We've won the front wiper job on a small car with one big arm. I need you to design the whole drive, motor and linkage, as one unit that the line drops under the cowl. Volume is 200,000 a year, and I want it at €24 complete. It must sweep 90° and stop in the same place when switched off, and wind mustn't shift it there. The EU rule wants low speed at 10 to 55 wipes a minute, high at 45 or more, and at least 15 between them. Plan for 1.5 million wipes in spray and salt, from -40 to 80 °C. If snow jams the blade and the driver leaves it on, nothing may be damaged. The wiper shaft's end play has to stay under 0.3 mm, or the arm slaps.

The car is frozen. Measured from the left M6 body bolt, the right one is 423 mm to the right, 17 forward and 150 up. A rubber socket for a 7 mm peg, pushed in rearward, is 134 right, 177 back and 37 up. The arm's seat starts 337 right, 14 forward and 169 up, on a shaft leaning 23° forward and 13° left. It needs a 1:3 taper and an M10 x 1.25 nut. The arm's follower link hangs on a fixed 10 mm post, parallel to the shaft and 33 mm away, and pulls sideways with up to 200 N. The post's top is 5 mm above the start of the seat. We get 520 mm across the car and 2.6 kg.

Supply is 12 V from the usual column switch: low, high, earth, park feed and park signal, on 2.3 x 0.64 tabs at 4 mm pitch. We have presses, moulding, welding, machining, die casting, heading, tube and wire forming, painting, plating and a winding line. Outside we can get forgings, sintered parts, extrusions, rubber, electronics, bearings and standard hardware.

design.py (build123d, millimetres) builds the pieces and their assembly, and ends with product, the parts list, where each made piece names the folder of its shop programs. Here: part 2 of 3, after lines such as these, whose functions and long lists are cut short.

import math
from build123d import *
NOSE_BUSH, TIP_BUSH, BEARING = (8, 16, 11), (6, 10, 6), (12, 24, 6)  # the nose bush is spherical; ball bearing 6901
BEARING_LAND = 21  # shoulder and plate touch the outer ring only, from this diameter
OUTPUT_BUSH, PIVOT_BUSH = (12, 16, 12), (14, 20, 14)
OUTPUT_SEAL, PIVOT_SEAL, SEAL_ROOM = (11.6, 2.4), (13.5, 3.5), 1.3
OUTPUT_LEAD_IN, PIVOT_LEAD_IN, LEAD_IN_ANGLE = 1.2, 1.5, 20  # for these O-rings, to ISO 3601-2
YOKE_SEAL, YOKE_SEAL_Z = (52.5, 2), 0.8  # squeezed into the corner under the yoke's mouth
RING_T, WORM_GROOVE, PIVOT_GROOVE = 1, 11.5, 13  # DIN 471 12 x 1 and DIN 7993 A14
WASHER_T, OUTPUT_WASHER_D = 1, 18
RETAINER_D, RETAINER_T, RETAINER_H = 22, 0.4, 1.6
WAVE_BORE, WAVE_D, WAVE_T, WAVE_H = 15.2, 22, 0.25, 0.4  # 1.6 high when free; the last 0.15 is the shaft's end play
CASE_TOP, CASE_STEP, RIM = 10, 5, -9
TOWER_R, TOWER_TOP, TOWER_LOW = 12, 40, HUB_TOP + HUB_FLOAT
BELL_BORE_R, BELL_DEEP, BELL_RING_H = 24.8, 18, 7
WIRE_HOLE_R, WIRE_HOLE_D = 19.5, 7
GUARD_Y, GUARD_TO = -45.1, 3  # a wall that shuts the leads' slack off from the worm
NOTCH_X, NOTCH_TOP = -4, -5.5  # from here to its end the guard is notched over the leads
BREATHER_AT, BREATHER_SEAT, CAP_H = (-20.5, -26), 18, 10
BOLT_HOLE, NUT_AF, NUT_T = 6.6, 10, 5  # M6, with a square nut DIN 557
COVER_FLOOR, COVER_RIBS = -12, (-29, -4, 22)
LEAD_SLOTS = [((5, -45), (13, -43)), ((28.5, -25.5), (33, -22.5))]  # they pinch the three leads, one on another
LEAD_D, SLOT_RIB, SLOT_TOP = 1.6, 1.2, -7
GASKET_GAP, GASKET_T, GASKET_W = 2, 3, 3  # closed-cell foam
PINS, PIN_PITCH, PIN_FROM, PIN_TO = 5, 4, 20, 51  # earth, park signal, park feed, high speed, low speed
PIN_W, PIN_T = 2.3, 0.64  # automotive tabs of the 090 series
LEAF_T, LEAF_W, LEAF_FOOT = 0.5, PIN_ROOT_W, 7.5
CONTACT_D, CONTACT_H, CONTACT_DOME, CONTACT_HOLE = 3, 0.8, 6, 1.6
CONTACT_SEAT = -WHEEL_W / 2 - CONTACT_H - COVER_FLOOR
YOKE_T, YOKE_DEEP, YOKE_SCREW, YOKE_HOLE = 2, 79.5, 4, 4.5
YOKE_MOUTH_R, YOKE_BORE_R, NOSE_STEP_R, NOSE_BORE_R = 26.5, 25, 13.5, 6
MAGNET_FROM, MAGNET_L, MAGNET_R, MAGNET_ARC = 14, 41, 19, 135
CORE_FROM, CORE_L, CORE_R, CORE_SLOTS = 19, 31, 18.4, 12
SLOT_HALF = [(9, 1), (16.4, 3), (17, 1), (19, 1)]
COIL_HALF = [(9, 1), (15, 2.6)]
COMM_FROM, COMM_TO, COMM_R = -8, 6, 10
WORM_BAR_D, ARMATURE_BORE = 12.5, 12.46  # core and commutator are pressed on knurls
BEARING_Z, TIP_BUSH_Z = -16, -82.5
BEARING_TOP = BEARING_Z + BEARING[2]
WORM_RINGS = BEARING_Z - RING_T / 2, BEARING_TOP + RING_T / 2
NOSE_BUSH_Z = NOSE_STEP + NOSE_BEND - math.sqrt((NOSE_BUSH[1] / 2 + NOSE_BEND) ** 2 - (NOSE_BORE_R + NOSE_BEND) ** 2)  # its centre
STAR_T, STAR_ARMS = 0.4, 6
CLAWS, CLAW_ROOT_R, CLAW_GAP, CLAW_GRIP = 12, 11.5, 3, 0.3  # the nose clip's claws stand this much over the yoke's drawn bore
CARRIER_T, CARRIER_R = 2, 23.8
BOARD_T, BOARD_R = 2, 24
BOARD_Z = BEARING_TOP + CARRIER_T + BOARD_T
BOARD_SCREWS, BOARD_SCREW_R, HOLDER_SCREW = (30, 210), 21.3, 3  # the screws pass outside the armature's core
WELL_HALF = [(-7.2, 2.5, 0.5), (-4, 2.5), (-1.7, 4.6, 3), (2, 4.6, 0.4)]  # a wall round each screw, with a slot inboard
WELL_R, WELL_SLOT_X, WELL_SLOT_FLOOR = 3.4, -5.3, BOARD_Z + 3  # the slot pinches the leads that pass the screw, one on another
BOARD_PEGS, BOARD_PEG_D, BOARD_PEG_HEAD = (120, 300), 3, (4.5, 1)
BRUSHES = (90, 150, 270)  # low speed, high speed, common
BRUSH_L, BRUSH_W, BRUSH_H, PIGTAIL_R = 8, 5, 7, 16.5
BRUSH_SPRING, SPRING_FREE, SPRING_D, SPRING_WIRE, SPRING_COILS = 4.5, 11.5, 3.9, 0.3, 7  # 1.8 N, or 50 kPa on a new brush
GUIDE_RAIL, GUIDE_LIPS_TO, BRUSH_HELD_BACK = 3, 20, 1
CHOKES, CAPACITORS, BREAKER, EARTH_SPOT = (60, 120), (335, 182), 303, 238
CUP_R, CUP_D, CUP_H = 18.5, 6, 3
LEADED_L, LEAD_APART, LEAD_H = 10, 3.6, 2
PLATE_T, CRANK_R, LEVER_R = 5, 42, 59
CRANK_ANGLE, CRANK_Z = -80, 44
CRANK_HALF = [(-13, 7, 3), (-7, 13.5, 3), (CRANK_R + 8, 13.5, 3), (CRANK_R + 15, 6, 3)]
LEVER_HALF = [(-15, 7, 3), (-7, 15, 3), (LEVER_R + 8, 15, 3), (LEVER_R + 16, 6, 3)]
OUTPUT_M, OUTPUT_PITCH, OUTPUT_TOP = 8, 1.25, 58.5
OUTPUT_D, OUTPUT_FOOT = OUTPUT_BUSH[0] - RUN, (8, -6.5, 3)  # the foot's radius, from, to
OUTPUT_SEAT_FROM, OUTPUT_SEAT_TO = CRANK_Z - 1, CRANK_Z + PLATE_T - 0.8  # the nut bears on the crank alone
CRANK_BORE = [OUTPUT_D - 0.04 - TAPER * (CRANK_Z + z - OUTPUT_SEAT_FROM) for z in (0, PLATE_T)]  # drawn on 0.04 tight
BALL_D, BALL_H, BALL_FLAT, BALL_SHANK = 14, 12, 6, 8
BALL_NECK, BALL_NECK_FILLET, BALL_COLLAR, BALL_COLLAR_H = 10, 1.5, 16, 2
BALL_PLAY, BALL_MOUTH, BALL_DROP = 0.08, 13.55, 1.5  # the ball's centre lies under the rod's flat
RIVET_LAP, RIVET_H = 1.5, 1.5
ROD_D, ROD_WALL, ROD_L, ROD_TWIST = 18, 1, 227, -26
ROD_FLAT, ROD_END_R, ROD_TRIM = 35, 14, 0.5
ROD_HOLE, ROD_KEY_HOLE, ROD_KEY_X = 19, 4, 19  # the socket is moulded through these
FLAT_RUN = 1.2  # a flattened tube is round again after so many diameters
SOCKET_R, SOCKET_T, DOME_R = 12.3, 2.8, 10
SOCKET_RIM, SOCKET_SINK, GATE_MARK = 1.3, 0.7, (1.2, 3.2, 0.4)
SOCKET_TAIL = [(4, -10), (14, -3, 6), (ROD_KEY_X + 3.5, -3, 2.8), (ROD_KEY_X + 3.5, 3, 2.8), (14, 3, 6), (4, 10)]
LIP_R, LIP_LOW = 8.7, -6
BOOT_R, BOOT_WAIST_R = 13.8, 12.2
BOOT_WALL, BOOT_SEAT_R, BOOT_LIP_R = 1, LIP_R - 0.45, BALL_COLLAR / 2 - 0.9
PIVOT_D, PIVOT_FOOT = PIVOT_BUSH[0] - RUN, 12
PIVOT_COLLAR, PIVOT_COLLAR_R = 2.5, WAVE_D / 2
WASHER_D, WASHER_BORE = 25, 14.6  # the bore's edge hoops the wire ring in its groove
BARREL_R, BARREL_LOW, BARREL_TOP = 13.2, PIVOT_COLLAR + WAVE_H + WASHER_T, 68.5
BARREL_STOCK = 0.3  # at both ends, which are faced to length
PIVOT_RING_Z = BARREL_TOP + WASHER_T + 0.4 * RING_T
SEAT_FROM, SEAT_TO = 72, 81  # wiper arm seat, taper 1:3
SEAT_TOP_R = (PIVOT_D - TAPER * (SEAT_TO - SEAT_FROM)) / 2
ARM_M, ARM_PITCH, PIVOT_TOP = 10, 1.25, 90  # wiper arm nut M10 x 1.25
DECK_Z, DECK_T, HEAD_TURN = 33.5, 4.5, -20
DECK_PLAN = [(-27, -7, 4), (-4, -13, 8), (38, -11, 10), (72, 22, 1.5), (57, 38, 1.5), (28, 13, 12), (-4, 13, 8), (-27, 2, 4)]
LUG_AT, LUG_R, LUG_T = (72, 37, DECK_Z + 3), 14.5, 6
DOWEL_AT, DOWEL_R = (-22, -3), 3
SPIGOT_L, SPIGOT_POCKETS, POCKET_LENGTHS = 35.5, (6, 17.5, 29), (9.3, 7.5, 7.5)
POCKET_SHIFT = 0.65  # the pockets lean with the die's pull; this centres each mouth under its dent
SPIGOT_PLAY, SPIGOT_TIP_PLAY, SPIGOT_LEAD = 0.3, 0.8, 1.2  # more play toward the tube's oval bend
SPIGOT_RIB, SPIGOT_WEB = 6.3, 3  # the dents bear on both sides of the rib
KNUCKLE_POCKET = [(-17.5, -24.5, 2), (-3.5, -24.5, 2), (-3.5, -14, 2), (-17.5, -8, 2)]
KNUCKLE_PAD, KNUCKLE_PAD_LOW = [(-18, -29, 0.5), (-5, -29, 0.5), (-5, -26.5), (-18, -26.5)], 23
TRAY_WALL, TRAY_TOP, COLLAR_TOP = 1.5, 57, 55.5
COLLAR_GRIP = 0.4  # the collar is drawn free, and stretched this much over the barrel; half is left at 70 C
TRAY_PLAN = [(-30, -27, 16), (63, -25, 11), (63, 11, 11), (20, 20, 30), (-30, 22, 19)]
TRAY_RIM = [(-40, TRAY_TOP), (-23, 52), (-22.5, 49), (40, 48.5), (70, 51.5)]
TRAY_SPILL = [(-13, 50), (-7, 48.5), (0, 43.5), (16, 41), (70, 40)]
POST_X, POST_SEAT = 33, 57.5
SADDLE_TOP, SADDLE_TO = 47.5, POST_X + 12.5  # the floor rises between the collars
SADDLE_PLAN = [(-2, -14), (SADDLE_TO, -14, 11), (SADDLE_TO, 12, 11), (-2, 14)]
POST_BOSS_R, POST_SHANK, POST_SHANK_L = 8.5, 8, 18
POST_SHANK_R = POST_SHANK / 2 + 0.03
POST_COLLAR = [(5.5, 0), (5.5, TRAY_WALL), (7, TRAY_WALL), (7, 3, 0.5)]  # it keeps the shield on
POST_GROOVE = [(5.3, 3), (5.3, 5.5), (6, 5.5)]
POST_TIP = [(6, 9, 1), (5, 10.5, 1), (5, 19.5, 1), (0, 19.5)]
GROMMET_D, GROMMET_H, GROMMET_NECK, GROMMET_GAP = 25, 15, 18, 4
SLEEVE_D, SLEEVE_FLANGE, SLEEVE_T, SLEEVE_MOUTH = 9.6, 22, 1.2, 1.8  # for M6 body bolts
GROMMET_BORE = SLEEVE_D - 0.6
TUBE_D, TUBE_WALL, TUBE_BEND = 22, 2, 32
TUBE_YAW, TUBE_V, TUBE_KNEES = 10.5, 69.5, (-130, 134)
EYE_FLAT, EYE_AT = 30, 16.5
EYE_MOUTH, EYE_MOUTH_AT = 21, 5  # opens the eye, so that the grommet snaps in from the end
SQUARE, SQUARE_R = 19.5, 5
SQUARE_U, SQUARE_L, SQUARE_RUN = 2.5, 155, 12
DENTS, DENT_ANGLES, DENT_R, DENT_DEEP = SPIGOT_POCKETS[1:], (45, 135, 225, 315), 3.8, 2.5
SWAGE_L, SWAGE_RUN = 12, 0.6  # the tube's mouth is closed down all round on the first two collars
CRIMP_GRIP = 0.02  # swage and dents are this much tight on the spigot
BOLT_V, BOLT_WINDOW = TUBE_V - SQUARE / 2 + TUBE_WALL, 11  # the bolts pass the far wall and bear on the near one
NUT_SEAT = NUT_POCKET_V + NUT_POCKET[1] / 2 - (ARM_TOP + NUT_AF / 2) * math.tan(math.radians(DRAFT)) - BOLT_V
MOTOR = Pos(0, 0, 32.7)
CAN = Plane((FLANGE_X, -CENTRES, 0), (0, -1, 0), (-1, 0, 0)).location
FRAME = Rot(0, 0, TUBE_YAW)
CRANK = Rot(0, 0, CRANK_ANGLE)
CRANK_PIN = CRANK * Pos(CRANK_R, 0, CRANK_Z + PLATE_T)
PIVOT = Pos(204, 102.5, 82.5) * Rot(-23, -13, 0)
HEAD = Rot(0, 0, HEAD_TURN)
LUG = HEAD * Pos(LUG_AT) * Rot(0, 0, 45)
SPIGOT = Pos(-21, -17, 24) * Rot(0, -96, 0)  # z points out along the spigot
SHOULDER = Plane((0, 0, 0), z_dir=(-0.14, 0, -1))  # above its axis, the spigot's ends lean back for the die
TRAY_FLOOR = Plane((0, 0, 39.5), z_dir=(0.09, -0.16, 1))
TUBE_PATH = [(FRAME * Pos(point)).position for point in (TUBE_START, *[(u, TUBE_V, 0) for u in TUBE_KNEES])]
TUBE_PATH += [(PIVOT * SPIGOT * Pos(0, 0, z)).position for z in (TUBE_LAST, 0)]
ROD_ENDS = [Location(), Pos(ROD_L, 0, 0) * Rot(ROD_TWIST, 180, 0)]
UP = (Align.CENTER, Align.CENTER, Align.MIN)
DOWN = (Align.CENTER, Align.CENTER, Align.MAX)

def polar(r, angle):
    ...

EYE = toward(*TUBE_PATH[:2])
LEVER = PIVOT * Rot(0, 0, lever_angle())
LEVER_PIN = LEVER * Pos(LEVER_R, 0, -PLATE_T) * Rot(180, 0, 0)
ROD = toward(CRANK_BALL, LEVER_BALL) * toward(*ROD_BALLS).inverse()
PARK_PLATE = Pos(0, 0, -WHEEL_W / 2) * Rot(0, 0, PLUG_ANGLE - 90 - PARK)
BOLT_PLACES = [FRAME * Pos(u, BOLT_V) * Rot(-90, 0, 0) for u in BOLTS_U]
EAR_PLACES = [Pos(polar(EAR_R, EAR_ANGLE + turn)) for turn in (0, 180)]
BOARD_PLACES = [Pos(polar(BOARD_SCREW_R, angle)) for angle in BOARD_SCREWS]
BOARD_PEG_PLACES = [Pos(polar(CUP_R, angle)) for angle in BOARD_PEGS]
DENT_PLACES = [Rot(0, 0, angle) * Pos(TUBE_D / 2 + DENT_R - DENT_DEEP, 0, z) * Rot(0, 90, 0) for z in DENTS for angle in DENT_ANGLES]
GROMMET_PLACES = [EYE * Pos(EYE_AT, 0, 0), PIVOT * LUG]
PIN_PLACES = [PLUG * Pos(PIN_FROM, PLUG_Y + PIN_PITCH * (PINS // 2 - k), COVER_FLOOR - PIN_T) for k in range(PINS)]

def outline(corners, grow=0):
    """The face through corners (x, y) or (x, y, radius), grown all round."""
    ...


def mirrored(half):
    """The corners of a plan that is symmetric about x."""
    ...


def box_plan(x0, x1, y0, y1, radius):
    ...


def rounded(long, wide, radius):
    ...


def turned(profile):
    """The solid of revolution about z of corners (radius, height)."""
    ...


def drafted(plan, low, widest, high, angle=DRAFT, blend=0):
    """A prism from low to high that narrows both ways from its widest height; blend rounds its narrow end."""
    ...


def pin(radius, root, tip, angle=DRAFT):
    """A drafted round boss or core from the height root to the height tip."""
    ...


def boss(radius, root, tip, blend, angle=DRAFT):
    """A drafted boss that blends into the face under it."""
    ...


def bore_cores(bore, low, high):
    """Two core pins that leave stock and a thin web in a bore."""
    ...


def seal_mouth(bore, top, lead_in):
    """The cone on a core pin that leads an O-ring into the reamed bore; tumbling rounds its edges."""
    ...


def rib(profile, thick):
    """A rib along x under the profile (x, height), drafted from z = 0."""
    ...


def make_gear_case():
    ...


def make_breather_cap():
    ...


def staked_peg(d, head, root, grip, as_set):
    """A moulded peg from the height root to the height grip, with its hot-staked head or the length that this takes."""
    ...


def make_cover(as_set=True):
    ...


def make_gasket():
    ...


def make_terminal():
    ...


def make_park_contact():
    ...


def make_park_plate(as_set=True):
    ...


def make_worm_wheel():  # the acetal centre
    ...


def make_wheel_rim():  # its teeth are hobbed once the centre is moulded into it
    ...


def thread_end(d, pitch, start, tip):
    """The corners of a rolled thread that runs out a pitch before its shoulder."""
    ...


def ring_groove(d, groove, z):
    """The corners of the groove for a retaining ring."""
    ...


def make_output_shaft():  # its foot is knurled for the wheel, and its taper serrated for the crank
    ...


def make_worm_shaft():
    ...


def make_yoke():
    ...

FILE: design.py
def guide_windows():
    """Under the two lips of each brush guide, either side of the rail that the brush slides on."""
    half, low, high = BRUSH_W / 2 + 0.2, BOARD_Z - BOARD_T, BOARD_Z + BRUSH_H + 0.2
    window = drafted(box_plan(COMM_R, GUIDE_LIPS_TO, GUIDE_RAIL / 2 - 0.1, half, 0.3), low, low, high, 0.5)
    return [Rot(0, 0, angle) * side for angle in BRUSHES for side in (window, window.mirror(Plane.XZ))]


def make_brush_holder(as_set=True):
    side, back, top = BRUSH_W / 2 + 0.1, BOARD_Z - BOARD_T, BOARD_Z + BRUSH_H + 1.7
    with BuildPart() as holder:
        add(pin(BOARD_R, back, BOARD_Z))
        with Locations(*[Rot(0, 0, angle) for angle in BRUSHES]):
            add(drafted(box_plan(COMM_R, BOARD_R - 0.2, -side - 1.6, side + 1.6, 1), BOARD_Z, BOARD_Z, top, 1))
            for start, half in ((COMM_R - 1, GUIDE_RAIL / 2 + 0.2), (GUIDE_LIPS_TO - 0.5, side + 0.1)):  # pigtail's slot, spring's seat
                opening = box_plan(start, COMM_R + BRUSH_L + BRUSH_SPRING + 0.05, -half, half, 0.3)
                add(drafted(opening, BOARD_Z, top, top, 0.5), mode=Mode.SUBTRACT)
            # the pigtail is hooked in this notch, and holds the brush back until the commutator is in
            notch = box_plan(PIGTAIL_R + BRUSH_HELD_BACK - 0.7, PIGTAIL_R + BRUSH_HELD_BACK + 0.6, 0, 2 * BRUSH_W, 0.3)
            add(drafted(notch, top - 1.8, top, top, 1), mode=Mode.SUBTRACT)
        add(guide_windows(), mode=Mode.SUBTRACT)
        add(pin(COMM_R + 1.2, back, top, 1), mode=Mode.SUBTRACT)
        with Locations(*[Pos(polar(CUP_R, angle)) for angle in (*CHOKES, *CAPACITORS, BREAKER)]):
            add(pin(CUP_D / 2 + 1.3, BOARD_Z, BOARD_Z + CUP_H))
            add(pin(CUP_D / 2 + 0.1, BOARD_Z + CUP_H, BOARD_Z, 0), mode=Mode.SUBTRACT)
        with PolarLocations(BOARD_SCREW_R, 2, BOARD_SCREWS[0]):  # the screws' heads bear on the carrier
            add(drafted(outline(mirrored(WELL_HALF)), BOARD_Z, BOARD_Z, top, 0.6))
            add(drafted(box_plan(-WELL_R, 6, -WELL_R, WELL_R, 3.2), back, top, top, 0.6), mode=Mode.SUBTRACT)
            slot = Pos(WELL_SLOT_X, 0) * rounded(LEAD_D - 0.15, 2 * WELL_R, 0.3)
            add(drafted(slot, WELL_SLOT_FLOOR, top, top, 0.6), mode=Mode.SUBTRACT)
        with Locations((WIRE_HOLE_R, 0.5), polar(CUP_R, EARTH_SPOT)):
            add(pin(2.6, BOARD_Z, back), mode=Mode.SUBTRACT)
        with Locations(*BOARD_PEG_PLACES):
            add(staked_peg(BOARD_PEG_D, BOARD_PEG_HEAD, back, BEARING_TOP, as_set))
    return holder.part


def carrier_notches():
    """Width, radius and angle of the notches for the two screws and for the leads."""
    return [*[(HOLDER_SCREW + 0.4, BOARD_SCREW_R, angle) for angle in BOARD_SCREWS], (WIRE_HOLE_D + 1, WIRE_HOLE_R, 0)]


def make_carrier():
    with BuildPart() as carrier:
        with BuildSketch():
            Circle(CARRIER_R)
            Circle(BEARING_LAND / 2, mode=Mode.SUBTRACT)
            with Locations(*BOARD_PEG_PLACES):
                Circle(BOARD_PEG_D / 2 + 0.05, mode=Mode.SUBTRACT)
            for wide, r, angle in carrier_notches():
                with Locations(Rot(0, 0, angle)):
                    SlotCenterPoint((CARRIER_R, 0), (r, 0), wide, mode=Mode.SUBTRACT)
        extrude(amount=CARRIER_T)
    return carrier.part


def make_brush_spring():
    return sleeve(SPRING_D - 2 * SPRING_WIRE, SPRING_D, BRUSH_SPRING)

def make_crank():
    with BuildPart() as crank:
        extrude(outline(mirrored(CRANK_HALF)), PLATE_T)
        Cone(CRANK_BORE[0] / 2, CRANK_BORE[1] / 2, PLATE_T, align=UP, mode=Mode.SUBTRACT)
        with Locations((CRANK_R, 0)):
            Cylinder(BALL_SHANK / 2, PLATE_T, align=UP, mode=Mode.SUBTRACT)
    return crank.part


def make_lever():
    with BuildPart() as lever:
        extrude(outline(mirrored(LEVER_HALF)), PLATE_T)
        Cylinder(PIVOT_FOOT / 2, PLATE_T, align=UP, mode=Mode.SUBTRACT)
        with Locations((LEVER_R, 0)):
            Cylinder(BALL_SHANK / 2, PLATE_T, align=UP, mode=Mode.SUBTRACT)
    return lever.part


def rivet_end(d, as_set):
    """The corners of a shank through a plate, with the head that is upset on it, or the length that this takes."""
    head = d / 2 + RIVET_LAP
    if as_set:
        return [(0, -PLATE_T - RIVET_H), (head, -PLATE_T - RIVET_H, 1), (head, -PLATE_T), (d / 2, -PLATE_T), (d / 2, 0)]
    end = -PLATE_T - 0.95 * RIVET_H * (2 * head / d) ** 2
    return [(0, end), (d / 2, end, 0.3), (d / 2, 0)]


def make_ball_pin(as_set=True):
    with BuildPart() as ball_pin:
        collar, neck = BALL_COLLAR / 2, BALL_NECK / 2
        add(turned([*rivet_end(BALL_SHANK, as_set), (collar, 0), (collar, BALL_COLLAR_H),
                    (neck, BALL_COLLAR_H + collar - neck, BALL_NECK_FILLET), (neck, BALL_H), (0, BALL_H)]))
        with Locations((0, 0, BALL_H)):
            Sphere(BALL_D / 2)
        split(bisect_by=Plane.XY.offset(BALL_H + BALL_FLAT), keep=Keep.BOTTOM)
    return ball_pin.part


def flattened(d, wall, flat):
    """A tube's end along x, pressed shut over the length flat, and its run back to round."""
    wide = math.pi * (d - wall) / 2 + wall
    with BuildPart() as end:
        for inset, mode in ((0, Mode.ADD), (wall, Mode.SUBTRACT)):
            with BuildSketch(Plane.YZ.offset(flat)):
                SlotOverall(wide - 2 * inset, max(2 * (wall - inset), 0.02))
            with BuildSketch(Plane.YZ.offset(flat + FLAT_RUN * d)):
                SlotOverall(d - 2 * inset - 0.05, d - 2 * inset - 0.1)
            loft(ruled=True, mode=mode)
        with BuildSketch(Plane.YZ):
            SlotOverall(wide, 2 * wall)
        extrude(amount=flat)
    return end.part


def make_link_rod():
    with BuildPart() as end:
        add(Pos(-ROD_END_R - ROD_TRIM, 0) * flattened(ROD_D, ROD_WALL, ROD_FLAT + ROD_END_R + ROD_TRIM))
        with BuildSketch():
            Rectangle(2 * ROD_END_R, 3 * ROD_END_R, align=(Align.MAX, Align.CENTER))
            Circle(ROD_END_R, mode=Mode.SUBTRACT)
            Circle(ROD_HOLE / 2)
            with Locations((ROD_KEY_X, 0)):
                Circle(ROD_KEY_HOLE / 2)
        extrude(amount=ROD_D, both=True, mode=Mode.SUBTRACT)
    start = ROD_FLAT + FLAT_RUN * ROD_D
    with BuildPart() as rod:
        with BuildSketch(Plane.YZ.offset(start)):
            Circle(ROD_D / 2)
            Circle(ROD_D / 2 - ROD_WALL, mode=Mode.SUBTRACT)
        extrude(amount=ROD_L - 2 * start)
        with Locations(*ROD_ENDS):
            add(end.part)
    return rod.part


def ball_room():
    """The socket's hollow: the sphere, the lip that snaps behind the ball, and its lead-in."""
    with BuildPart() as room:
        with Locations((0, 0, -BALL_DROP)):
            Sphere((BALL_D + BALL_PLAY) / 2)
        mouth = BALL_MOUTH / 2
        add(turned([(0, -BALL_DROP), (mouth, -BALL_DROP), (mouth, LIP_LOW + 1.6), (mouth + 0.9, LIP_LOW), (0, LIP_LOW)]))
    return room.part


def socket_form():
    """The socket, with the room of the rod's eye filled."""
    with BuildSketch() as plan:
        Circle(SOCKET_R)
        add(outline(SOCKET_TAIL))
    with BuildPart() as socket:
        extrude(plan.face(), SOCKET_T, both=True)
        with BuildSketch(Plane.XY.offset(SOCKET_T)):
            Circle(SOCKET_R - SOCKET_RIM)
            add(outline(SOCKET_TAIL, -SOCKET_RIM))
        extrude(amount=-SOCKET_SINK, mode=Mode.SUBTRACT)
        with Locations((0, 0, -BALL_DROP)):
            Sphere(DOME_R, arc_size1=0, align=UP)
        with Locations((0, 0, DOME_R - BALL_DROP - GATE_MARK[2])):
            add(sleeve(*GATE_MARK), mode=Mode.SUBTRACT)
        add(pin(LIP_R, -BALL_DROP, LIP_LOW, 0))
        add(ball_room(), mode=Mode.SUBTRACT)
    return socket.part


def make_socket():
    with BuildPart() as socket:
        add(socket_form())
        add(make_link_rod(), mode=Mode.SUBTRACT)
    return socket.part


def make_boot():  # a bellows, drawn free: it is stretched over the socket above and the ball pin's collar below
    top, lip = -SOCKET_T, -BALL_DROP - BALL_H + 0.7
    low, waist = lip + 1, (top + lip + 1) / 2
    outside = [(BOOT_SEAT_R, top), (BOOT_R, top, 1.5), (BOOT_WAIST_R, waist, 4), (BOOT_R, low, 1.5), (BOOT_LIP_R, lip)]
    inside = [(BOOT_LIP_R, lip + BOOT_WALL), (BOOT_R - 1.5, low + 0.9, 0.4), (BOOT_WAIST_R - BOOT_WALL, waist),
              (BOOT_WAIST_R - 0.6, LIP_LOW + 0.6, 0.5), (BOOT_SEAT_R, LIP_LOW + 0.6)]
    return turned(outside + inside)

def make_pivot_shaft(as_set=True):  # its taper is serrated for the wiper arm; its foot is knurled for the lever
    return turned([*rivet_end(PIVOT_FOOT, as_set), (PIVOT_COLLAR_R, 0), (PIVOT_COLLAR_R, PIVOT_COLLAR), (PIVOT_D / 2, PIVOT_COLLAR),
                   *ring_groove(PIVOT_D, PIVOT_GROOVE, PIVOT_RING_Z),
                   (PIVOT_D / 2, SEAT_FROM), (SEAT_TOP_R, SEAT_TO), *thread_end(ARM_M, ARM_PITCH, SEAT_TO, PIVOT_TOP)])


def make_pivot_washer():
    return sleeve(WASHER_BORE, WASHER_D, WASHER_T)


def make_post():  # its shank is knurled
    return turned([(0, -POST_SHANK_L), (POST_SHANK_R, -POST_SHANK_L, 0.8), (POST_SHANK_R, 0), *POST_COLLAR, *POST_GROOVE, *POST_TIP])


def spigot():
    """Cross-shaped between its collars; each dent of the tube beds in a ball seat on both walls of its pocket and on the rib."""
    r = TUBE_D / 2 - TUBE_WALL
    with BuildPart() as body:
        root, tip = r - SPIGOT_PLAY / 2, r - SPIGOT_TIP_PLAY / 2
        stem = turned([(0, -SPIGOT_L - 3), (root, -SPIGOT_L - 3), (root, DENTS[0] - SPIGOT_L), (tip, -SPIGOT_LEAD), (tip - SPIGOT_LEAD / 2, 0),
                       (0, 0)])
        add(SPIGOT * Pos(0, 0, SPIGOT_L) * stem.split(SHOULDER))
        for z, long in zip(SPIGOT_POCKETS, POCKET_LENGTHS):
            pocket = Pos(-POCKET_SHIFT, 0) * drafted(rounded(long, r, 1.2), SPIGOT_WEB / 2, r + 1.5, r + 1.5, 3, 0.6)
            with Locations(*[(SPIGOT * Pos(0, side * (SPIGOT_RIB + r) / 2, z)).position for side in (-1, 1)]):
                add([pocket, Rot(0, 180, 0) * pocket], mode=Mode.SUBTRACT)
        with Locations(*[SPIGOT * place for place in DENT_PLACES]):
            Sphere(DENT_R + TUBE_WALL - CRIMP_GRIP, mode=Mode.SUBTRACT)
    return body.part


def make_holder_casting():
    with BuildPart() as knuckle:  # where the spigot meets the barrel
        with BuildSketch(Plane.XY.offset(-26)):
            Circle(TUBE_D / 2)
            Polygon((0, -TUBE_D / 2), (18, -TUBE_D / 2 - 0.7), (18, TUBE_D / 2 + 0.7), (0, TUBE_D / 2), align=None)
        extrude(amount=26)
        split(bisect_by=Plane((0, 0, -22), z_dir=(0.3, 0, 1)))
        split(bisect_by=SHOULDER)
    with BuildPart() as holder:
        add([SPIGOT * knuckle.part, spigot()])
        split(bisect_by=Plane.XY.offset(DECK_Z), keep=Keep.BOTTOM)
        add(drafted(outline(KNUCKLE_PAD), KNUCKLE_PAD_LOW, DECK_Z, DECK_Z, 1))
        add([pin(BARREL_R, DECK_Z, end, 1) for end in (BARREL_LOW - BARREL_STOCK, BARREL_TOP + BARREL_STOCK)])
        with Locations(HEAD):
            add(drafted(outline(DECK_PLAN), DECK_Z - DECK_T, DECK_Z, DECK_Z))
            add(Pos(0, 0, DECK_Z - 1) * Rot(180, 0, 0) * rib([(23, DECK_T - 1), (BARREL_R - 2, 11)], 3.5))
            add(Pos(POST_X, 0) * boss(POST_BOSS_R, DECK_Z, POST_SEAT, 1, 1))
            add(Pos(DOWEL_AT) * pin(DOWEL_R, DECK_Z, DECK_Z + 6, 4))
        with Locations(LUG):
            add(pin(LUG_R, -LUG_T / 2, LUG_T / 2))
            add(drafted(box_plan(-21, -7, -9, 9, 2), DECK_Z - LUG_AT[2], DECK_Z - LUG_AT[2], LUG_T / 2, 5))
            add([pin(GROMMET_D / 2 + 0.6, side * 10, side * GROMMET_GAP / 2, 3) for side in (-1, 1)], mode=Mode.SUBTRACT)
            add(pin(GROMMET_NECK / 2 + 0.1, -GROMMET_GAP / 2, GROMMET_GAP / 2), mode=Mode.SUBTRACT)
            throat = GROMMET_NECK / 2 - 1.2  # the grommet snaps in here
            add(drafted(box_plan(0, 2 * LUG_R, -throat, throat, 1), -LUG_T / 2, LUG_T / 2, LUG_T / 2), mode=Mode.SUBTRACT)
        add(bore_cores(PIVOT_BUSH[1], BARREL_LOW - BARREL_STOCK, BARREL_TOP + BARREL_STOCK), mode=Mode.SUBTRACT)
        add(seal_mouth(PIVOT_BUSH[1], BARREL_TOP + BARREL_STOCK, PIVOT_LEAD_IN + BARREL_STOCK), mode=Mode.SUBTRACT)
        with Locations(HEAD * Pos(POST_X, 0)):
            add(bore_cores(POST_SHANK, DECK_Z - DECK_T, POST_SEAT), mode=Mode.SUBTRACT)
        add(drafted(outline(KNUCKLE_POCKET), 18.5, DECK_Z, DECK_Z, 3, 1), mode=Mode.SUBTRACT)
    return holder.part


def make_pivot_holder():
    with BuildPart() as holder:
        add(make_holder_casting())
        Cylinder(PIVOT_BUSH[1] / 2, BARREL_TOP, align=UP, mode=Mode.SUBTRACT)
        for end, side in ((BARREL_LOW, DOWN), (BARREL_TOP, UP)):
            with Locations((0, 0, end)):
                Cylinder(BARREL_R, 2 * BARREL_STOCK, align=side, mode=Mode.SUBTRACT)
        with Locations(HEAD * Pos(POST_X, 0)):
            Cylinder(POST_SHANK / 2, POST_SEAT, align=UP, mode=Mode.SUBTRACT)
    return holder.part


def tray_body(wall, top=TRAY_TOP + 12):
    """The tray, or with a wall the room in it."""
    with BuildPart() as body:
        add(drafted(outline(TRAY_PLAN, 1 - wall), 20, top, top, 3))
        split(bisect_by=TRAY_FLOOR.offset(wall))
        fillet(body.faces().sort_by(Axis.Z)[0].edges(), 4.5 - wall)
    return body.part


def above_rim():
    with BuildPart() as room:
        with BuildSketch(Plane.XZ):
            add(outline([*TRAY_RIM, (70, 80), (-40, 80)]))
        extrude(amount=40, both=True)
        with BuildSketch(Plane.XZ.rotated((-2, 0, 0)).offset(7.5)):  # the front wall is low, to spill the water
            add(outline([*TRAY_SPILL, (70, 75), (-15, 75)]))
        extrude(amount=30)
    return room.part


def saddle(wall):
    """The raised floor, or with a wall the room under it."""
    return drafted(outline(SADDLE_PLAN, -wall), DECK_Z - 2, DECK_Z - 2, SADDLE_TOP - wall, 2, 2.2 - wall)


def collar_rooms():
    """Under the saddle, for the barrel, which it grips, and for the post and its boss."""
    post = pin(POST_BOSS_R + 0.2, DECK_Z, POST_SEAT, 1), pin(POST_COLLAR[0][0] + 0.3, POST_SEAT, POST_SEAT + TRAY_WALL)
    return [saddle(TRAY_WALL), pin(BARREL_R - COLLAR_GRIP / 2, DECK_Z, COLLAR_TOP, 1), *[Pos(POST_X, 0) * room for room in post]]


def make_water_shield():
    with BuildPart() as shield:
        add(tray_body(0))
        add(Pos(DOWEL_AT) * pin(DOWEL_R + 1.8, DECK_Z + 10, DECK_Z + 3))
        add(tray_body(TRAY_WALL), mode=Mode.SUBTRACT)
        add(above_rim(), mode=Mode.SUBTRACT)
        top = POST_SEAT + TRAY_WALL
        hood = turned([(0, DECK_Z), (POST_BOSS_R + 2, DECK_Z), (POST_BOSS_R + 1.3, top, 2), (0, top)])
        raised = saddle(0), pin(BARREL_R + TRAY_WALL, DECK_Z, COLLAR_TOP, 1), Pos(POST_X, 0) * hood
        add([body.split(TRAY_FLOOR.offset(0.5)) for body in raised])
        add(collar_rooms(), mode=Mode.SUBTRACT)
        add(Pos(DOWEL_AT) * pin(DOWEL_R + 0.2, DECK_Z, DECK_Z + 7, 4), mode=Mode.SUBTRACT)
    return shield.part


def make_grommet():
    half = [(GROMMET_BORE / 2, GROMMET_H / 2), (GROMMET_D / 2, GROMMET_H / 2, 1.2), (GROMMET_D / 2, GROMMET_GAP / 2, 0.6),
            (GROMMET_NECK / 2, GROMMET_GAP / 2)]
    return turned(half + [(c[0], -c[1], *c[2:]) for c in half[::-1]])


def make_grommet_sleeve():
    top, low = GROMMET_H / 2, -GROMMET_H / 2
    return turned([(BOLT_HOLE / 2, low), (SLEEVE_D / 2, low, 0.4), (SLEEVE_D / 2, top, 0.3), (SLEEVE_FLANGE / 2, top, 0.4),
                   (SLEEVE_FLANGE / 2, top + SLEEVE_T, 0.4), (BOLT_HOLE / 2, top + SLEEVE_T, SLEEVE_MOUTH)])


def tube_bends():
    """Each bend's first and last point, its axis and its angle."""
    for a, corner, b in zip(TUBE_PATH, TUBE_PATH[1:], TUBE_PATH[2:]):
        before, after = (corner - a).normalized(), (b - corner).normalized()
        angle, normal = before.get_angle(after), before.cross(after).normalized()
        lead_in = TUBE_BEND * math.tan(math.radians(angle / 2))
        begin = corner - before * lead_in
        yield begin, corner + after * lead_in, Axis(begin + normal.cross(before) * TUBE_BEND, normal), angle


def make_frame_tube(as_set=True):
    here = (EYE * Pos(EYE_FLAT + FLAT_RUN * TUBE_D, 0)).position
    with BuildSketch() as section:
        Circle(TUBE_D / 2)
        Circle(TUBE_D / 2 - TUBE_WALL, mode=Mode.SUBTRACT)
    with BuildPart() as tube:
        for begin, end, axis, angle in [*tube_bends(), (TUBE_PATH[-1], None, None, 0)]:
            face = Plane(begin, z_dir=begin - here) * section.face()
            extrude(face, -(begin - here).length)
            if angle:
                revolve(face, axis, angle)
            here = end
        add(EYE * flattened(TUBE_D, TUBE_WALL, EYE_FLAT))
        with Locations(GROMMET_PLACES[0]):
            Cylinder(GROMMET_NECK / 2, TUBE_D, mode=Mode.SUBTRACT)
        with Locations(EYE * Pos(EYE_MOUTH_AT, 0)):
            Cylinder(EYE_MOUTH / 2, TUBE_D, mode=Mode.SUBTRACT)
        if as_set:  # one press jig squares the motor's seat, swages the mouth down on the spigot and drives the dents into their seats
            with Locations(FRAME * Pos(SQUARE_U, TUBE_V)):
                Box(SQUARE_L + 2 * SQUARE_RUN, 2 * TUBE_D, 2 * TUBE_D, mode=Mode.SUBTRACT)
                add(squared())
            with Locations(PIVOT * SPIGOT):
                Cylinder(TUBE_D, SWAGE_L + SWAGE_RUN, align=UP, mode=Mode.SUBTRACT)
                add(swaged())
            bulge = Solid.make_sphere(DENT_R + TUBE_WALL).split(Plane.XY.offset(-3), Keep.BOTTOM)
            with Locations(*[PIVOT * SPIGOT * place for place in DENT_PLACES]):
                add(bulge)
                Sphere(DENT_R, mode=Mode.SUBTRACT)
        with Locations(*[place * Pos(0, 0, TUBE_D / 3) for place in BOLT_PLACES]):
            Cylinder(BOLT_HOLE / 2, TUBE_D, align=DOWN, mode=Mode.SUBTRACT)
            Cylinder(BOLT_WINDOW / 2, TUBE_D, align=UP, mode=Mode.SUBTRACT)
    return tube.part


def swaged():
    r = TUBE_D / 2 - TUBE_WALL
    closed = r - SPIGOT_PLAY / 2 - CRIMP_GRIP
    bore = [(closed, 0), (closed, SWAGE_L), (r, SWAGE_L + SWAGE_RUN)]
    return turned(bore + [(x + TUBE_WALL, z) for x, z in bore[::-1]])


def squared():
    half = [(SQUARE_L / 2, SQUARE, SQUARE_R), (SQUARE_L / 2 + SQUARE_RUN, TUBE_D - 0.1, TUBE_D / 2 - 0.1)]
    sections = [(-x, side, radius) for x, side, radius in half[::-1]] + half
    with BuildPart() as length:
        for inset, mode in ((0, Mode.ADD), (TUBE_WALL, Mode.SUBTRACT)):
            for x, side, radius in sections:
                with BuildSketch(Plane.YZ.offset(x)):
                    RectangleRounded(side - 2 * inset, side - 2 * inset, radius - inset)
            loft(ruled=True, mode=mode)
    return length.part


# Bought parts


def sleeve(bore, outside, length):
    with BuildPart() as ring:
        Cylinder(outside / 2, length, align=UP)
        Cylinder(bore / 2, length, align=UP, mode=Mode.SUBTRACT)
    return ring.part


def make_bush(bore, outside, length):
    with BuildPart() as bush:
        add(sleeve(bore, outside, length))
        chamfer(bush.edges().filter_by(GeomType.CIRCLE), 0.4)
    return bush.part


def make_nose_bush():
    bore, ball, length = NOSE_BUSH
    with BuildPart() as bush:
        Sphere(ball / 2)
        Cylinder(ball, length, mode=Mode.INTERSECT)
        Cylinder(bore / 2, length, mode=Mode.SUBTRACT)
    return bush.part


def star_washer(line, thick, slit_to):
    """A dished spring washer under the line (radius, height), slit into arms from its bore."""
    with BuildPart() as star:
        add(turned([*line, *[(r, z - thick) for r, z in line[::-1]]]))
        with PolarLocations(0, STAR_ARMS):
            Box(slit_to, 1.2, 20, align=(Align.MIN, Align.CENTER, Align.CENTER), mode=Mode.SUBTRACT)
    return star.part

def make_nose_clip():  # drawn free: its raked claws spring in and bite the yoke, and its arms press the bush on its seat
    with BuildPart() as clip:
        add(star_washer([(6.4, -4.6), (10, -2), (CLAW_ROOT_R, -2), (NOSE_STEP_R + CLAW_GRIP / 2, -3.6)], STAR_T, 10))
        with PolarLocations(CLAW_ROOT_R - STAR_T / 2, CLAWS):
            Box(NOSE_STEP_R, CLAW_GAP, 20, align=(Align.MIN, Align.CENTER, Align.CENTER), mode=Mode.SUBTRACT)
    return clip.part


def make_retainer():  # its claws bite the plain shaft
    return star_washer([(OUTPUT_D / 2 - 0.02, RETAINER_H), (OUTPUT_WASHER_D / 2 - 0.8, RETAINER_T), (RETAINER_D / 2, RETAINER_T)], RETAINER_T, 8)


def bearing_split():
    return BEARING[0] + 0.32 * (BEARING[1] - BEARING[0])


def make_inner_ring():  # 6901
    return sleeve(BEARING[0], bearing_split(), BEARING[2])


def make_outer_ring():  # with balls and shields
    with BuildPart() as ring:
        add(sleeve(bearing_split() + 0.06, BEARING[1], BEARING[2]))
        with Locations((0, 0, 0), (0, 0, BEARING[2])):
            Cylinder(BEARING_LAND / 2 - 0.2, 0.6, mode=Mode.SUBTRACT)
    return ring.part


def make_contact_rivet():  # as set
    shank, under = CONTACT_HOLE / 2, -LEAF_T
    with BuildPart() as rivet:
        add(turned([(0, under - 0.6), (1.5 * shank, under - 0.6, 0.3), (1.5 * shank, under), (shank, under), (shank, 0), (CONTACT_D / 2, 0),
                    (CONTACT_D / 2, CONTACT_H), (0, CONTACT_H)]))
        with Locations((0, 0, CONTACT_H - CONTACT_DOME)):
            Sphere(CONTACT_DOME, mode=Mode.INTERSECT)
    return rivet.part


def make_o_ring(bore, cord):
    with BuildPart() as ring:
        Torus((bore + cord) / 2, cord / 2)
    return ring.part


def make_wire_ring():  # DIN 7993 A14
    with BuildPart() as ring:
        Torus((PIVOT_GROOVE + RING_T) / 2, RING_T / 2, major_angle=335)
    return ring.part


def make_circlip():  # DIN 471 12 x 1
    r = WORM_GROOVE / 2
    with BuildPart() as ring:
        with BuildSketch():
            with Locations((0, 0.35)):
                Circle(r + 1.45)
            Rectangle(10.1, 2 * r, align=(Align.CENTER, Align.MAX))
            Circle(r + 3.3, mode=Mode.INTERSECT)
            Circle(r, mode=Mode.SUBTRACT)
            Rectangle(3.3, 2 * r, align=(Align.CENTER, Align.MAX), mode=Mode.SUBTRACT)
            with Locations((-3.35, -6.55), (3.35, -6.55)):
                Circle(0.85, mode=Mode.SUBTRACT)
        extrude(amount=RING_T / 2, both=True)
    return ring.part


def make_wave_washer():
    wave = (WAVE_H - WAVE_T) / 2
    edges = [Edge.make_spline([(*polar(d / 2, a), wave + polar(wave, 3 * a)[0]) for a in range(0, 360, 10)], periodic=True)
             for d in (WAVE_BORE, WAVE_D)]
    with BuildPart() as washer:
        extrude(Face.make_surface_from_curves(*edges), WAVE_T, dir=(0, 0, 1))
    return washer.part


def make_crank_nut():  # DIN 6923 M8
    with BuildPart() as nut:
        with BuildSketch():
            RegularPolygon(6.5, 6, major_radius=False)
        extrude(amount=8)
        Cone(20, 6.2, 8, align=UP, mode=Mode.INTERSECT)
        add(turned([(0, 0), (8.95, 0), (8.95, 1.2), (6.4, 2.3), (0, 2.3)]))
        add(turned([(0, 0), (OUTPUT_M / 2 + 0.8, 0), (OUTPUT_M / 2, 0.8), (OUTPUT_M / 2, 8), (0, 8)]), mode=Mode.SUBTRACT)
    return nut.part


def make_motor_bolt():  # ISO 4762 M6 x 12
    with BuildPart() as bolt:
        Cylinder(5, 6, align=UP)
        Cylinder(3, 12, align=DOWN)
        with BuildSketch(Plane.XY.offset(6)):
            RegularPolygon(2.5, 6, major_radius=False)
        extrude(amount=-3.3, mode=Mode.SUBTRACT)
    return bolt.part


def make_square_nut():
    with BuildPart() as nut:
        Box(NUT_AF, NUT_AF, NUT_T, align=DOWN)
        fillet(nut.edges().filter_by(Axis.Z), 0.5)
        Cylinder(3, NUT_T, align=DOWN, mode=Mode.SUBTRACT)
    return nut.part


def make_pan_screw(d, length, head, high):  # ISO 7045
    with BuildPart() as screw:
        add(turned([(0, -length), (d / 2, -length), (d / 2, 0), (head / 2, 0), (head / 2, high, 0.6 * high), (0, high)]))
        with Locations((0, 0, high)), PolarLocations(0, 2, angular_range=180):
            Box(d, d / 5, high / 2, align=DOWN, mode=Mode.SUBTRACT)
    return screw.part


def make_magnet():
    with BuildPart() as magnet:
        with BuildSketch(Plane.XZ):
            add(box_plan(MAGNET_R, YOKE_BORE_R - 0.03, MAGNET_FROM, MAGNET_FROM + MAGNET_L, 0.5))
        revolve(axis=Axis.Z, revolution_arc=MAGNET_ARC)
    return magnet.part


def make_armature_core():
    with BuildPart() as core:
        with BuildSketch(Plane.XY.offset(CORE_FROM)):
            Circle(CORE_R)
            Circle(ARMATURE_BORE / 2, mode=Mode.SUBTRACT)
            with PolarLocations(0, CORE_SLOTS):
                add(outline(mirrored(SLOT_HALF)), mode=Mode.SUBTRACT)
        extrude(amount=CORE_L)
    return core.part


def make_winding():  # the coils, their heads and their leads to the commutator
    bore, head, end = WORM_BAR_D / 2 + 1, CORE_R - 1.5, CORE_FROM + CORE_L
    with BuildPart() as winding:
        add(turned([(bore, COMM_TO), (COMM_R + 1, COMM_TO), (8.5, COMM_TO + 5), (head, CORE_FROM - 8, 4), (head, CORE_FROM), (bore, CORE_FROM)]))
        add(turned([(bore, end), (head, end), (head, end + 7, 5), (bore, end + 7)]))
        with BuildSketch(Plane.XY.offset(CORE_FROM)), PolarLocations(0, CORE_SLOTS):
            add(outline(mirrored(COIL_HALF)))
        extrude(amount=CORE_L)
    return winding.part

def make_commutator():  # with a lead-in for the brushes
    with BuildPart() as commutator:
        bore = ARMATURE_BORE / 2
        add(turned([(bore, COMM_FROM), (COMM_R - 1, COMM_FROM), (COMM_R, COMM_FROM + 1.5), (COMM_R, COMM_TO - 2.5),
                    (COMM_R + 1.5, COMM_TO - 2.5), (COMM_R + 1.5, COMM_TO), (bore, COMM_TO)]))
        with PolarLocations(COMM_R + 1, CORE_SLOTS, 15):
            Box(4, 0.5, -4 * COMM_FROM, mode=Mode.SUBTRACT)
    return commutator.part


def make_brush():
    with BuildPart() as brush:
        with Locations((COMM_R + BRUSH_L, 0, 0)):
            Box(BRUSH_L + 1, BRUSH_W, BRUSH_H, align=(Align.MAX, Align.CENTER, Align.MIN))
        Cylinder(COMM_R, BRUSH_H, align=UP, mode=Mode.SUBTRACT)
    return brush.part


def make_leaded(length):
    with BuildPart() as part:
        Cylinder(CUP_D / 2, length, align=UP)
        with Locations((0, -LEAD_APART / 2, length), (0, LEAD_APART / 2, length)):
            Cylinder(0.5, LEAD_H, align=UP)
    return part.part


if __name__ == "__main__":
    can, pivot, rod = MOTOR * CAN, MOTOR * PIVOT, MOTOR * ROD
    pivot_gland, output_gland = SEAL_ROOM * PIVOT_SEAL[1], SEAL_ROOM * OUTPUT_SEAL[1]
    on_board = lambda angle, r=0: can * Rot(0, 0, angle) * Pos(r, 0, BOARD_Z)
    ball_pin, socket, boot, washer = make_ball_pin(), make_socket(), make_boot(), make_pivot_washer()
    assembly = Compound(children=[
        MOTOR * make_frame_tube(),  # Frame tube-1
        pivot * make_pivot_holder(),  # Pivot holder-1
        pivot * HEAD * make_water_shield(),  # Water shield-1
        pivot * HEAD * Pos(POST_X, 0, POST_SEAT) * make_post(),  # Follower post-1
        *[MOTOR * place * make_grommet() for place in GROMMET_PLACES],  # Grommet
        *[MOTOR * place * make_grommet_sleeve() for place in GROMMET_PLACES],  # Grommet sleeve
        *[pivot * Pos(0, 0, z) * make_bush(*PIVOT_BUSH) for z in (BARREL_LOW, BARREL_TOP - pivot_gland - PIVOT_BUSH[2])],  # Pivot bush
        pivot * Pos(0, 0, BARREL_TOP - pivot_gland / 2) * make_o_ring(*PIVOT_SEAL),  # Pivot O-ring-1
        *[pivot * Pos(0, 0, z) * washer for z in (BARREL_LOW - WASHER_T, BARREL_TOP)],  # Pivot washer
        pivot * Pos(0, 0, PIVOT_COLLAR) * make_wave_washer(),  # Wave washer-1
        pivot * Pos(0, 0, PIVOT_RING_Z) * make_wire_ring(),  # Pivot ring-1
        pivot * make_pivot_shaft(),  # Pivot shaft-1
        MOTOR * LEVER * Pos(0, 0, -PLATE_T) * make_lever(),  # Lever-1
        MOTOR * CRANK * Pos(0, 0, CRANK_Z) * make_crank(),  # Crank-1
        MOTOR * Pos(0, 0, CRANK_Z + PLATE_T) * Rot(0, 0, 10) * make_crank_nut(),  # Crank nut-1
        *[MOTOR * place * ball_pin for place in (CRANK_PIN, LEVER_PIN)],  # Ball pin
        rod * make_link_rod(),  # Link rod-1
        *[rod * end * socket for end in ROD_ENDS],  # Socket
        *[rod * end * boot for end in ROD_ENDS],  # Boot
        MOTOR * make_gear_case(),  # Gear case-1
        *[MOTOR * place * make_motor_bolt() for place in BOLT_PLACES],  # Motor bolt
        *[MOTOR * place * Pos(0, 0, NUT_SEAT) * make_square_nut() for place in BOLT_PLACES],  # Square nut
        MOTOR * Pos(*BREATHER_AT, BREATHER_SEAT) * make_breather_cap(),  # Breather cap-1
        *[MOTOR * Pos(0, 0, z) * make_bush(*OUTPUT_BUSH) for z in (TOWER_LOW, TOWER_TOP - output_gland - OUTPUT_BUSH[2])],  # Output bush
        MOTOR * Pos(0, 0, TOWER_TOP - output_gland / 2) * make_o_ring(*OUTPUT_SEAL),  # Output O-ring-1
        MOTOR * Pos(0, 0, TOWER_TOP) * sleeve(OUTPUT_BUSH[0] + 0.06, OUTPUT_WASHER_D, WASHER_T),  # Output washer-1
        MOTOR * Pos(0, 0, TOWER_TOP + WASHER_T) * make_retainer(),  # Output ring-1
        MOTOR * make_output_shaft(),  # Output shaft-1
        MOTOR * make_worm_wheel(),  # Worm wheel-1
        MOTOR * make_wheel_rim(),  # Wheel rim-1
        MOTOR * PARK_PLATE * make_park_plate(),  # Park plate-1
        MOTOR * make_cover(),  # Cover-1
        MOTOR * Pos(0, 0, RIM - (GASKET_GAP + GASKET_T) / 2) * make_gasket(),  # Gasket-1
        *[MOTOR * place * make_terminal() for place in PIN_PLACES],  # Terminal
        *[MOTOR * place * Pos(0, 0, PIN_T) * make_park_contact() for place in PIN_PLACES[:3]],  # Park contact
        *[MOTOR * place * Pos(-PIN_FROM, 0, PIN_T + CONTACT_SEAT) * make_contact_rivet() for place in PIN_PLACES[:3]],  # Contact rivet
        can * make_yoke(),  # Yoke-1
        can * Pos(0, 0, YOKE_SEAL_Z) * make_o_ring(*YOKE_SEAL),  # Yoke O-ring-1
        *[can * place * Pos(0, 0, YOKE_T) * make_pan_screw(YOKE_SCREW, 12, 8, 3.1) for place in EAR_PLACES],  # Yoke screw
        *[can * Rot(0, 0, angle - MAGNET_ARC / 2) * make_magnet() for angle in (BRUSHES[0], BRUSHES[2])],  # Magnet
        can * Pos(0, 0, NOSE_BUSH_Z) * make_nose_bush(),  # Nose bush-1
        can * Pos(0, 0, NOSE_BUSH_Z) * make_nose_clip(),  # Nose clip-1
        can * Pos(0, 0, BEARING_Z) * make_inner_ring(),  # Bearing inner ring-1
        can * Pos(0, 0, BEARING_Z) * make_outer_ring(),  # Bearing outer ring-1
        *[can * Pos(0, 0, z) * make_circlip() for z in WORM_RINGS],  # Bearing circlip
        can * Pos(0, 0, TIP_BUSH_Z) * make_bush(*TIP_BUSH),  # Tip bush-1
        can * make_worm_shaft(),  # Worm shaft-1
        can * make_armature_core(),  # Armature core-1
        can * make_winding(),  # Armature winding-1
        can * make_commutator(),  # Commutator-1
        can * make_brush_holder(),  # Brush holder-1
        can * Pos(0, 0, BEARING_TOP) * make_carrier(),  # Brush carrier-1
        *[can * place * Pos(0, 0, BEARING_TOP + CARRIER_T) * make_pan_screw(HOLDER_SCREW, 8, 5.6, 2.4) for place in BOARD_PLACES],  # Holder screw
        *[on_board(angle) * make_brush() for angle in BRUSHES],  # Brush
        *[on_board(angle, COMM_R + BRUSH_L) * Pos(0, 0, BRUSH_H / 2) * Rot(0, 90, 0) * make_brush_spring() for angle in BRUSHES],  # Brush spring
        *[on_board(angle, CUP_R) * make_leaded(LEADED_L) for angle in CHOKES],  # Choke
        *[on_board(angle, CUP_R) * make_leaded(LEADED_L) for angle in CAPACITORS],  # Capacitor
        on_board(BREAKER, CUP_R) * make_leaded(LEADED_L),  # Breaker-1
    ])

    at = lambda place, *point: tuple((MOTOR * place * Pos(*point)).position)
    way = lambda place, z=1: tuple(place.z_axis.direction * z)
    copies = lambda name, count: [f"{name}-{k + 1}" for k in range(count)]
    made = lambda folder, material, finish, **more: {"folder": folder, "material": material, "finish": finish, **more}
    bought = lambda name, material, finish, **more: {"bought": name, "material": material, "finish": finish, **more}
    bush = lambda size: bought("sintered bronze bush %d x %d x %d" % size, "sintered bronze", "bronze")
    thread = lambda male, d, pitch, z0, z1: [{"male": male, "d": d, "pitch": pitch, "from": [0, 0, z0], "to": [0, 0, z1]}]
    put = lambda names, direction, travel: {"put": [names] if isinstance(names, str) else names, "from": direction, "travel": travel}
    group = lambda name, first, *steps: {"group": name, "steps": [{"put": [first]}, *steps]}
    above, below, nose, bell, up, down = way(Pos()), way(Pos(), -1), way(CAN), way(CAN, -1), way(PIVOT), way(PIVOT, -1)

    # Each speed pin feeds its brush through a choke, and a capacitor joins that brush to earth. The common brush returns to earth
    # through the breaker, and a strap to the carrier earths the case. The fuse and the column switch are the car's
    def lead(angle, side):
        return CAN * Rot(0, 0, angle) * Pos(CUP_R, side * LEAD_APART / 2, BOARD_Z + LEADED_L + LEAD_H)

    def brush_top(angle):
        return CAN * Rot(0, 0, angle) * Pos(PIGTAIL_R, 0, BOARD_Z + BRUSH_H)

    def over(*angles):
        return [CAN * Pos(*polar(BOARD_R - 1.5, angle), MAGNET_FROM - 5) for angle in angles]

    def past_screw(k, layer, before, *after):
        """Through the slot inboard of a holder screw; the points before and after it are seen from that screw."""
        in_slot = [(WELL_SLOT_X, y, WELL_SLOT_FLOOR + (layer + 0.5) * LEAD_D) for y in (-2.8, 0, 2.8)]
        return [CAN * Rot(0, 0, BOARD_SCREWS[k]) * Pos(BOARD_SCREW_R, 0) * Pos(point) for point in (before, *in_slot, *after)]

    def from_pin(k, layer, *first):
        """Through both slots, under the tip's boss and the guard's notch, and round the room for its slack into the bell."""
        low, lane = COVER_FLOOR + LEAD_D / 2, (layer - 1) * LEAD_D
        (d, c), (b, a) = LEAD_SLOTS
        in_slot = lambda *points: [Pos(*point, low + layer * LEAD_D) for point in points]
        notch = (GUARD_TO - 2, GUARD_Y - 1.4), (NOTCH_X, -50 - lane / 2)  # they are still one on another here
        run = [*in_slot(a, b), Pos(25 + lane, -31, low), Pos(22 + lane, -38 - lane, low), *in_slot(c, d),
               *in_slot(*notch), Pos(-12, -52 - lane, low + 3), Pos(-20, -52.5 - lane, 3)]
        into_bell = [CAN * Pos(WIRE_HOLE_R + lane, 0.5, z) for z in (-BELL_DEEP - 9, BEARING_TOP, BOARD_Z + 3)]
        return [PIN_PLACES[k] * Pos(LEAF_FOOT + 4, 0, PIN_T), *first, *run, *into_bell]

    def cable(d, finish, *places):
        points = [Vector(at(place)) for place in places]
        ways = [way(places[0]), *[tuple((b - a).normalized()) for a, b in zip(points, points[2:])], way(places[-1], -1)]
        return {"d": d, "finish": finish, "through": [["frame", tuple(p), w] for p, w in zip(points, ways)]}

    def brush_in(k, angle):
        inward = Vector(way(CAN * Rot(0, 0, angle) * Rot(0, 90, 0), -1))
        return [{"put": [f"{name}-{k + 1}"], "path": [tuple(inward * (COMM_R + reach)), tuple(Vector(nose) * 20)]}
                for name, reach in (("Brush spring", 9), ("Brush", 4))]

    earth = CAN * Pos(*polar(CUP_R, EARTH_SPOT), BEARING_TOP + CARRIER_T)

    product = {
        "name": "Windscreen wiper module, single arm",
        "yearly": 200000,
        "part_of": "car",
        "stands": False,  # it hangs on two body bolts in the grommets, and on the case's peg in a rubber socket
        "pieces": {
            "Frame tube": made("frame_tube", "mild steel S235", "zinc steel", set=True),
            "Pivot holder": made("pivot_holder", "aluminium A380", "cast aluminium"),
            "Water shield": made("water_shield", "TPE", "black plastic"),  # a stiff weatherproof TPV, 40 Shore D
            "Follower post": made("follower_post", "bolt steel 23MnB4", "zinc steel"),
            "Grommet": made("grommet", "rubber EPDM", "black rubber"),
            "Grommet sleeve": made("grommet_sleeve", "cold-heading steel C10C", "zinc steel"),
            "Pivot washer": made("pivot_washer", "stainless steel 304", "stainless steel"),
            "Pivot shaft": made("pivot_shaft", "bolt steel 23MnB4", "zinc steel", set=True,
                                threads=thread(True, ARM_M, ARM_PITCH, SEAT_TO + ARM_PITCH, PIVOT_TOP)),
            "Lever": made("lever", "structural steel S355", "zinc steel"),
            "Crank": made("crank", "structural steel S355", "zinc steel"),
            "Ball pin": made("ball_pin", "cold-heading steel C10C", "zinc steel", set=True),
            "Link rod": made("link_rod", "galvanised steel DX51D", "zinc steel"),
            "Socket": made("socket", "acetal (POM)", "white plastic"),
            "Boot": made("boot", "rubber CR", "black rubber"),
            "Gear case": made("gear_case", "aluminium A380", "cast aluminium"),
            "Breather cap": made("breather_cap", "rubber EPDM", "black rubber"),
            "Output shaft": made("output_shaft", "bolt steel 23MnB4", "zinc steel",
                                 threads=thread(True, OUTPUT_M, OUTPUT_PITCH, OUTPUT_SEAT_TO + OUTPUT_PITCH, OUTPUT_TOP)),
            "Worm wheel": made("worm_wheel", "acetal (POM)", "white plastic"),
            "Wheel rim": made("wheel_rim", "tin bronze CuSn8", "bronze"),
            "Park plate": made("park_plate", "brass C260", "brass", set=True),
            "Cover": made("cover", "PBT-GF30", "black plastic", set=True),
            "Gasket": made("gasket", "foam", "black rubber"),
            "Terminal": made("terminal", "brass C260", "tin"),
            "Park contact": made("park_contact", "phosphor bronze", "bronze", flexible=True),
            "Yoke": made("yoke", "steel DC01", "zinc steel"),
            "Worm shaft": made("worm_shaft", "steel C45", "steel"),
            "Brush holder": made("brush_holder", "PA6-GF30", "black plastic", set=True),
            "Brush carrier": made("brush_carrier", "structural steel S355", "zinc steel"),
            "Brush spring": made("brush_spring", "spring steel", "steel"),
            "Pivot bush": bush(PIVOT_BUSH),

            "Output bush": bush(OUTPUT_BUSH),
            "Tip bush": bush(TIP_BUSH),
            "Nose bush": bought("self-aligning spherical sintered bronze bush %d x %d x %d" % NOSE_BUSH, "sintered bronze", "bronze"),
            "Nose clip": bought("star spring retainer for a spherical bush 16, in a bore 27", "spring steel", "black steel", flexible=True),
            "Bearing inner ring": {"bought": "BEARING 6901"},
            "Bearing outer ring": {"bought": "BEARING 6901"},
            "Bearing circlip": bought("shaft circlip DIN 471 12 x 1, groove 11.5 x 1.1", "spring steel", "black steel", flexible=True),
            "Pivot O-ring": {"bought": "ORING %gx%g" % PIVOT_SEAL, "material": "rubber NBR"},
            "Output O-ring": {"bought": "ORING %gx%g" % OUTPUT_SEAL, "material": "rubber NBR"},
            "Yoke O-ring": {"bought": "ORING %gx%g" % YOKE_SEAL, "material": "rubber NBR"},
            "Wave washer": bought("wave spring washer 15 x 22 x 0.25, for 15 mm shaft, 35 N at 0.9 mm, stainless", "stainless spring steel 301",
                                  "stainless steel", flexible=True),
            "Pivot ring": bought("round wire snap ring DIN 7993 A14, on a shaft 14, wire 1, stainless", "stainless spring steel 301",
                                 "stainless steel", flexible=True),
            "Output ring": bought("push-on retainer for a 12 mm shaft, zinc flake coated", "spring steel", "zinc steel", flexible=True),
            "Output washer": bought("shim ring 12 x 18 x 1, DIN 988, zinc plated", "steel", "zinc steel"),
            "Crank nut": bought("serrated flange nut M8, class 8, zinc plated, DIN 6923", "steel", "zinc steel",
                                threads=thread(False, OUTPUT_M, OUTPUT_PITCH, 0.8, 8)),
            "Square nut": bought("square nut M6, zinc plated, DIN 557", "steel", "zinc steel", threads=thread(False, 6, 1, 0, -NUT_T)),
            "Motor bolt": {"bought": "ISO4762 M6x12", "finish": "zinc steel"},
            "Yoke screw": {"bought": "ISO7045 M4x12", "finish": "zinc flake steel"},
            "Holder screw": {"bought": "ISO7045 M3x8"},

            "Magnet": bought("ferrite arc magnet 50 x 38 x 41, 135 degrees", "ferrite", "dark grey", grams=62),
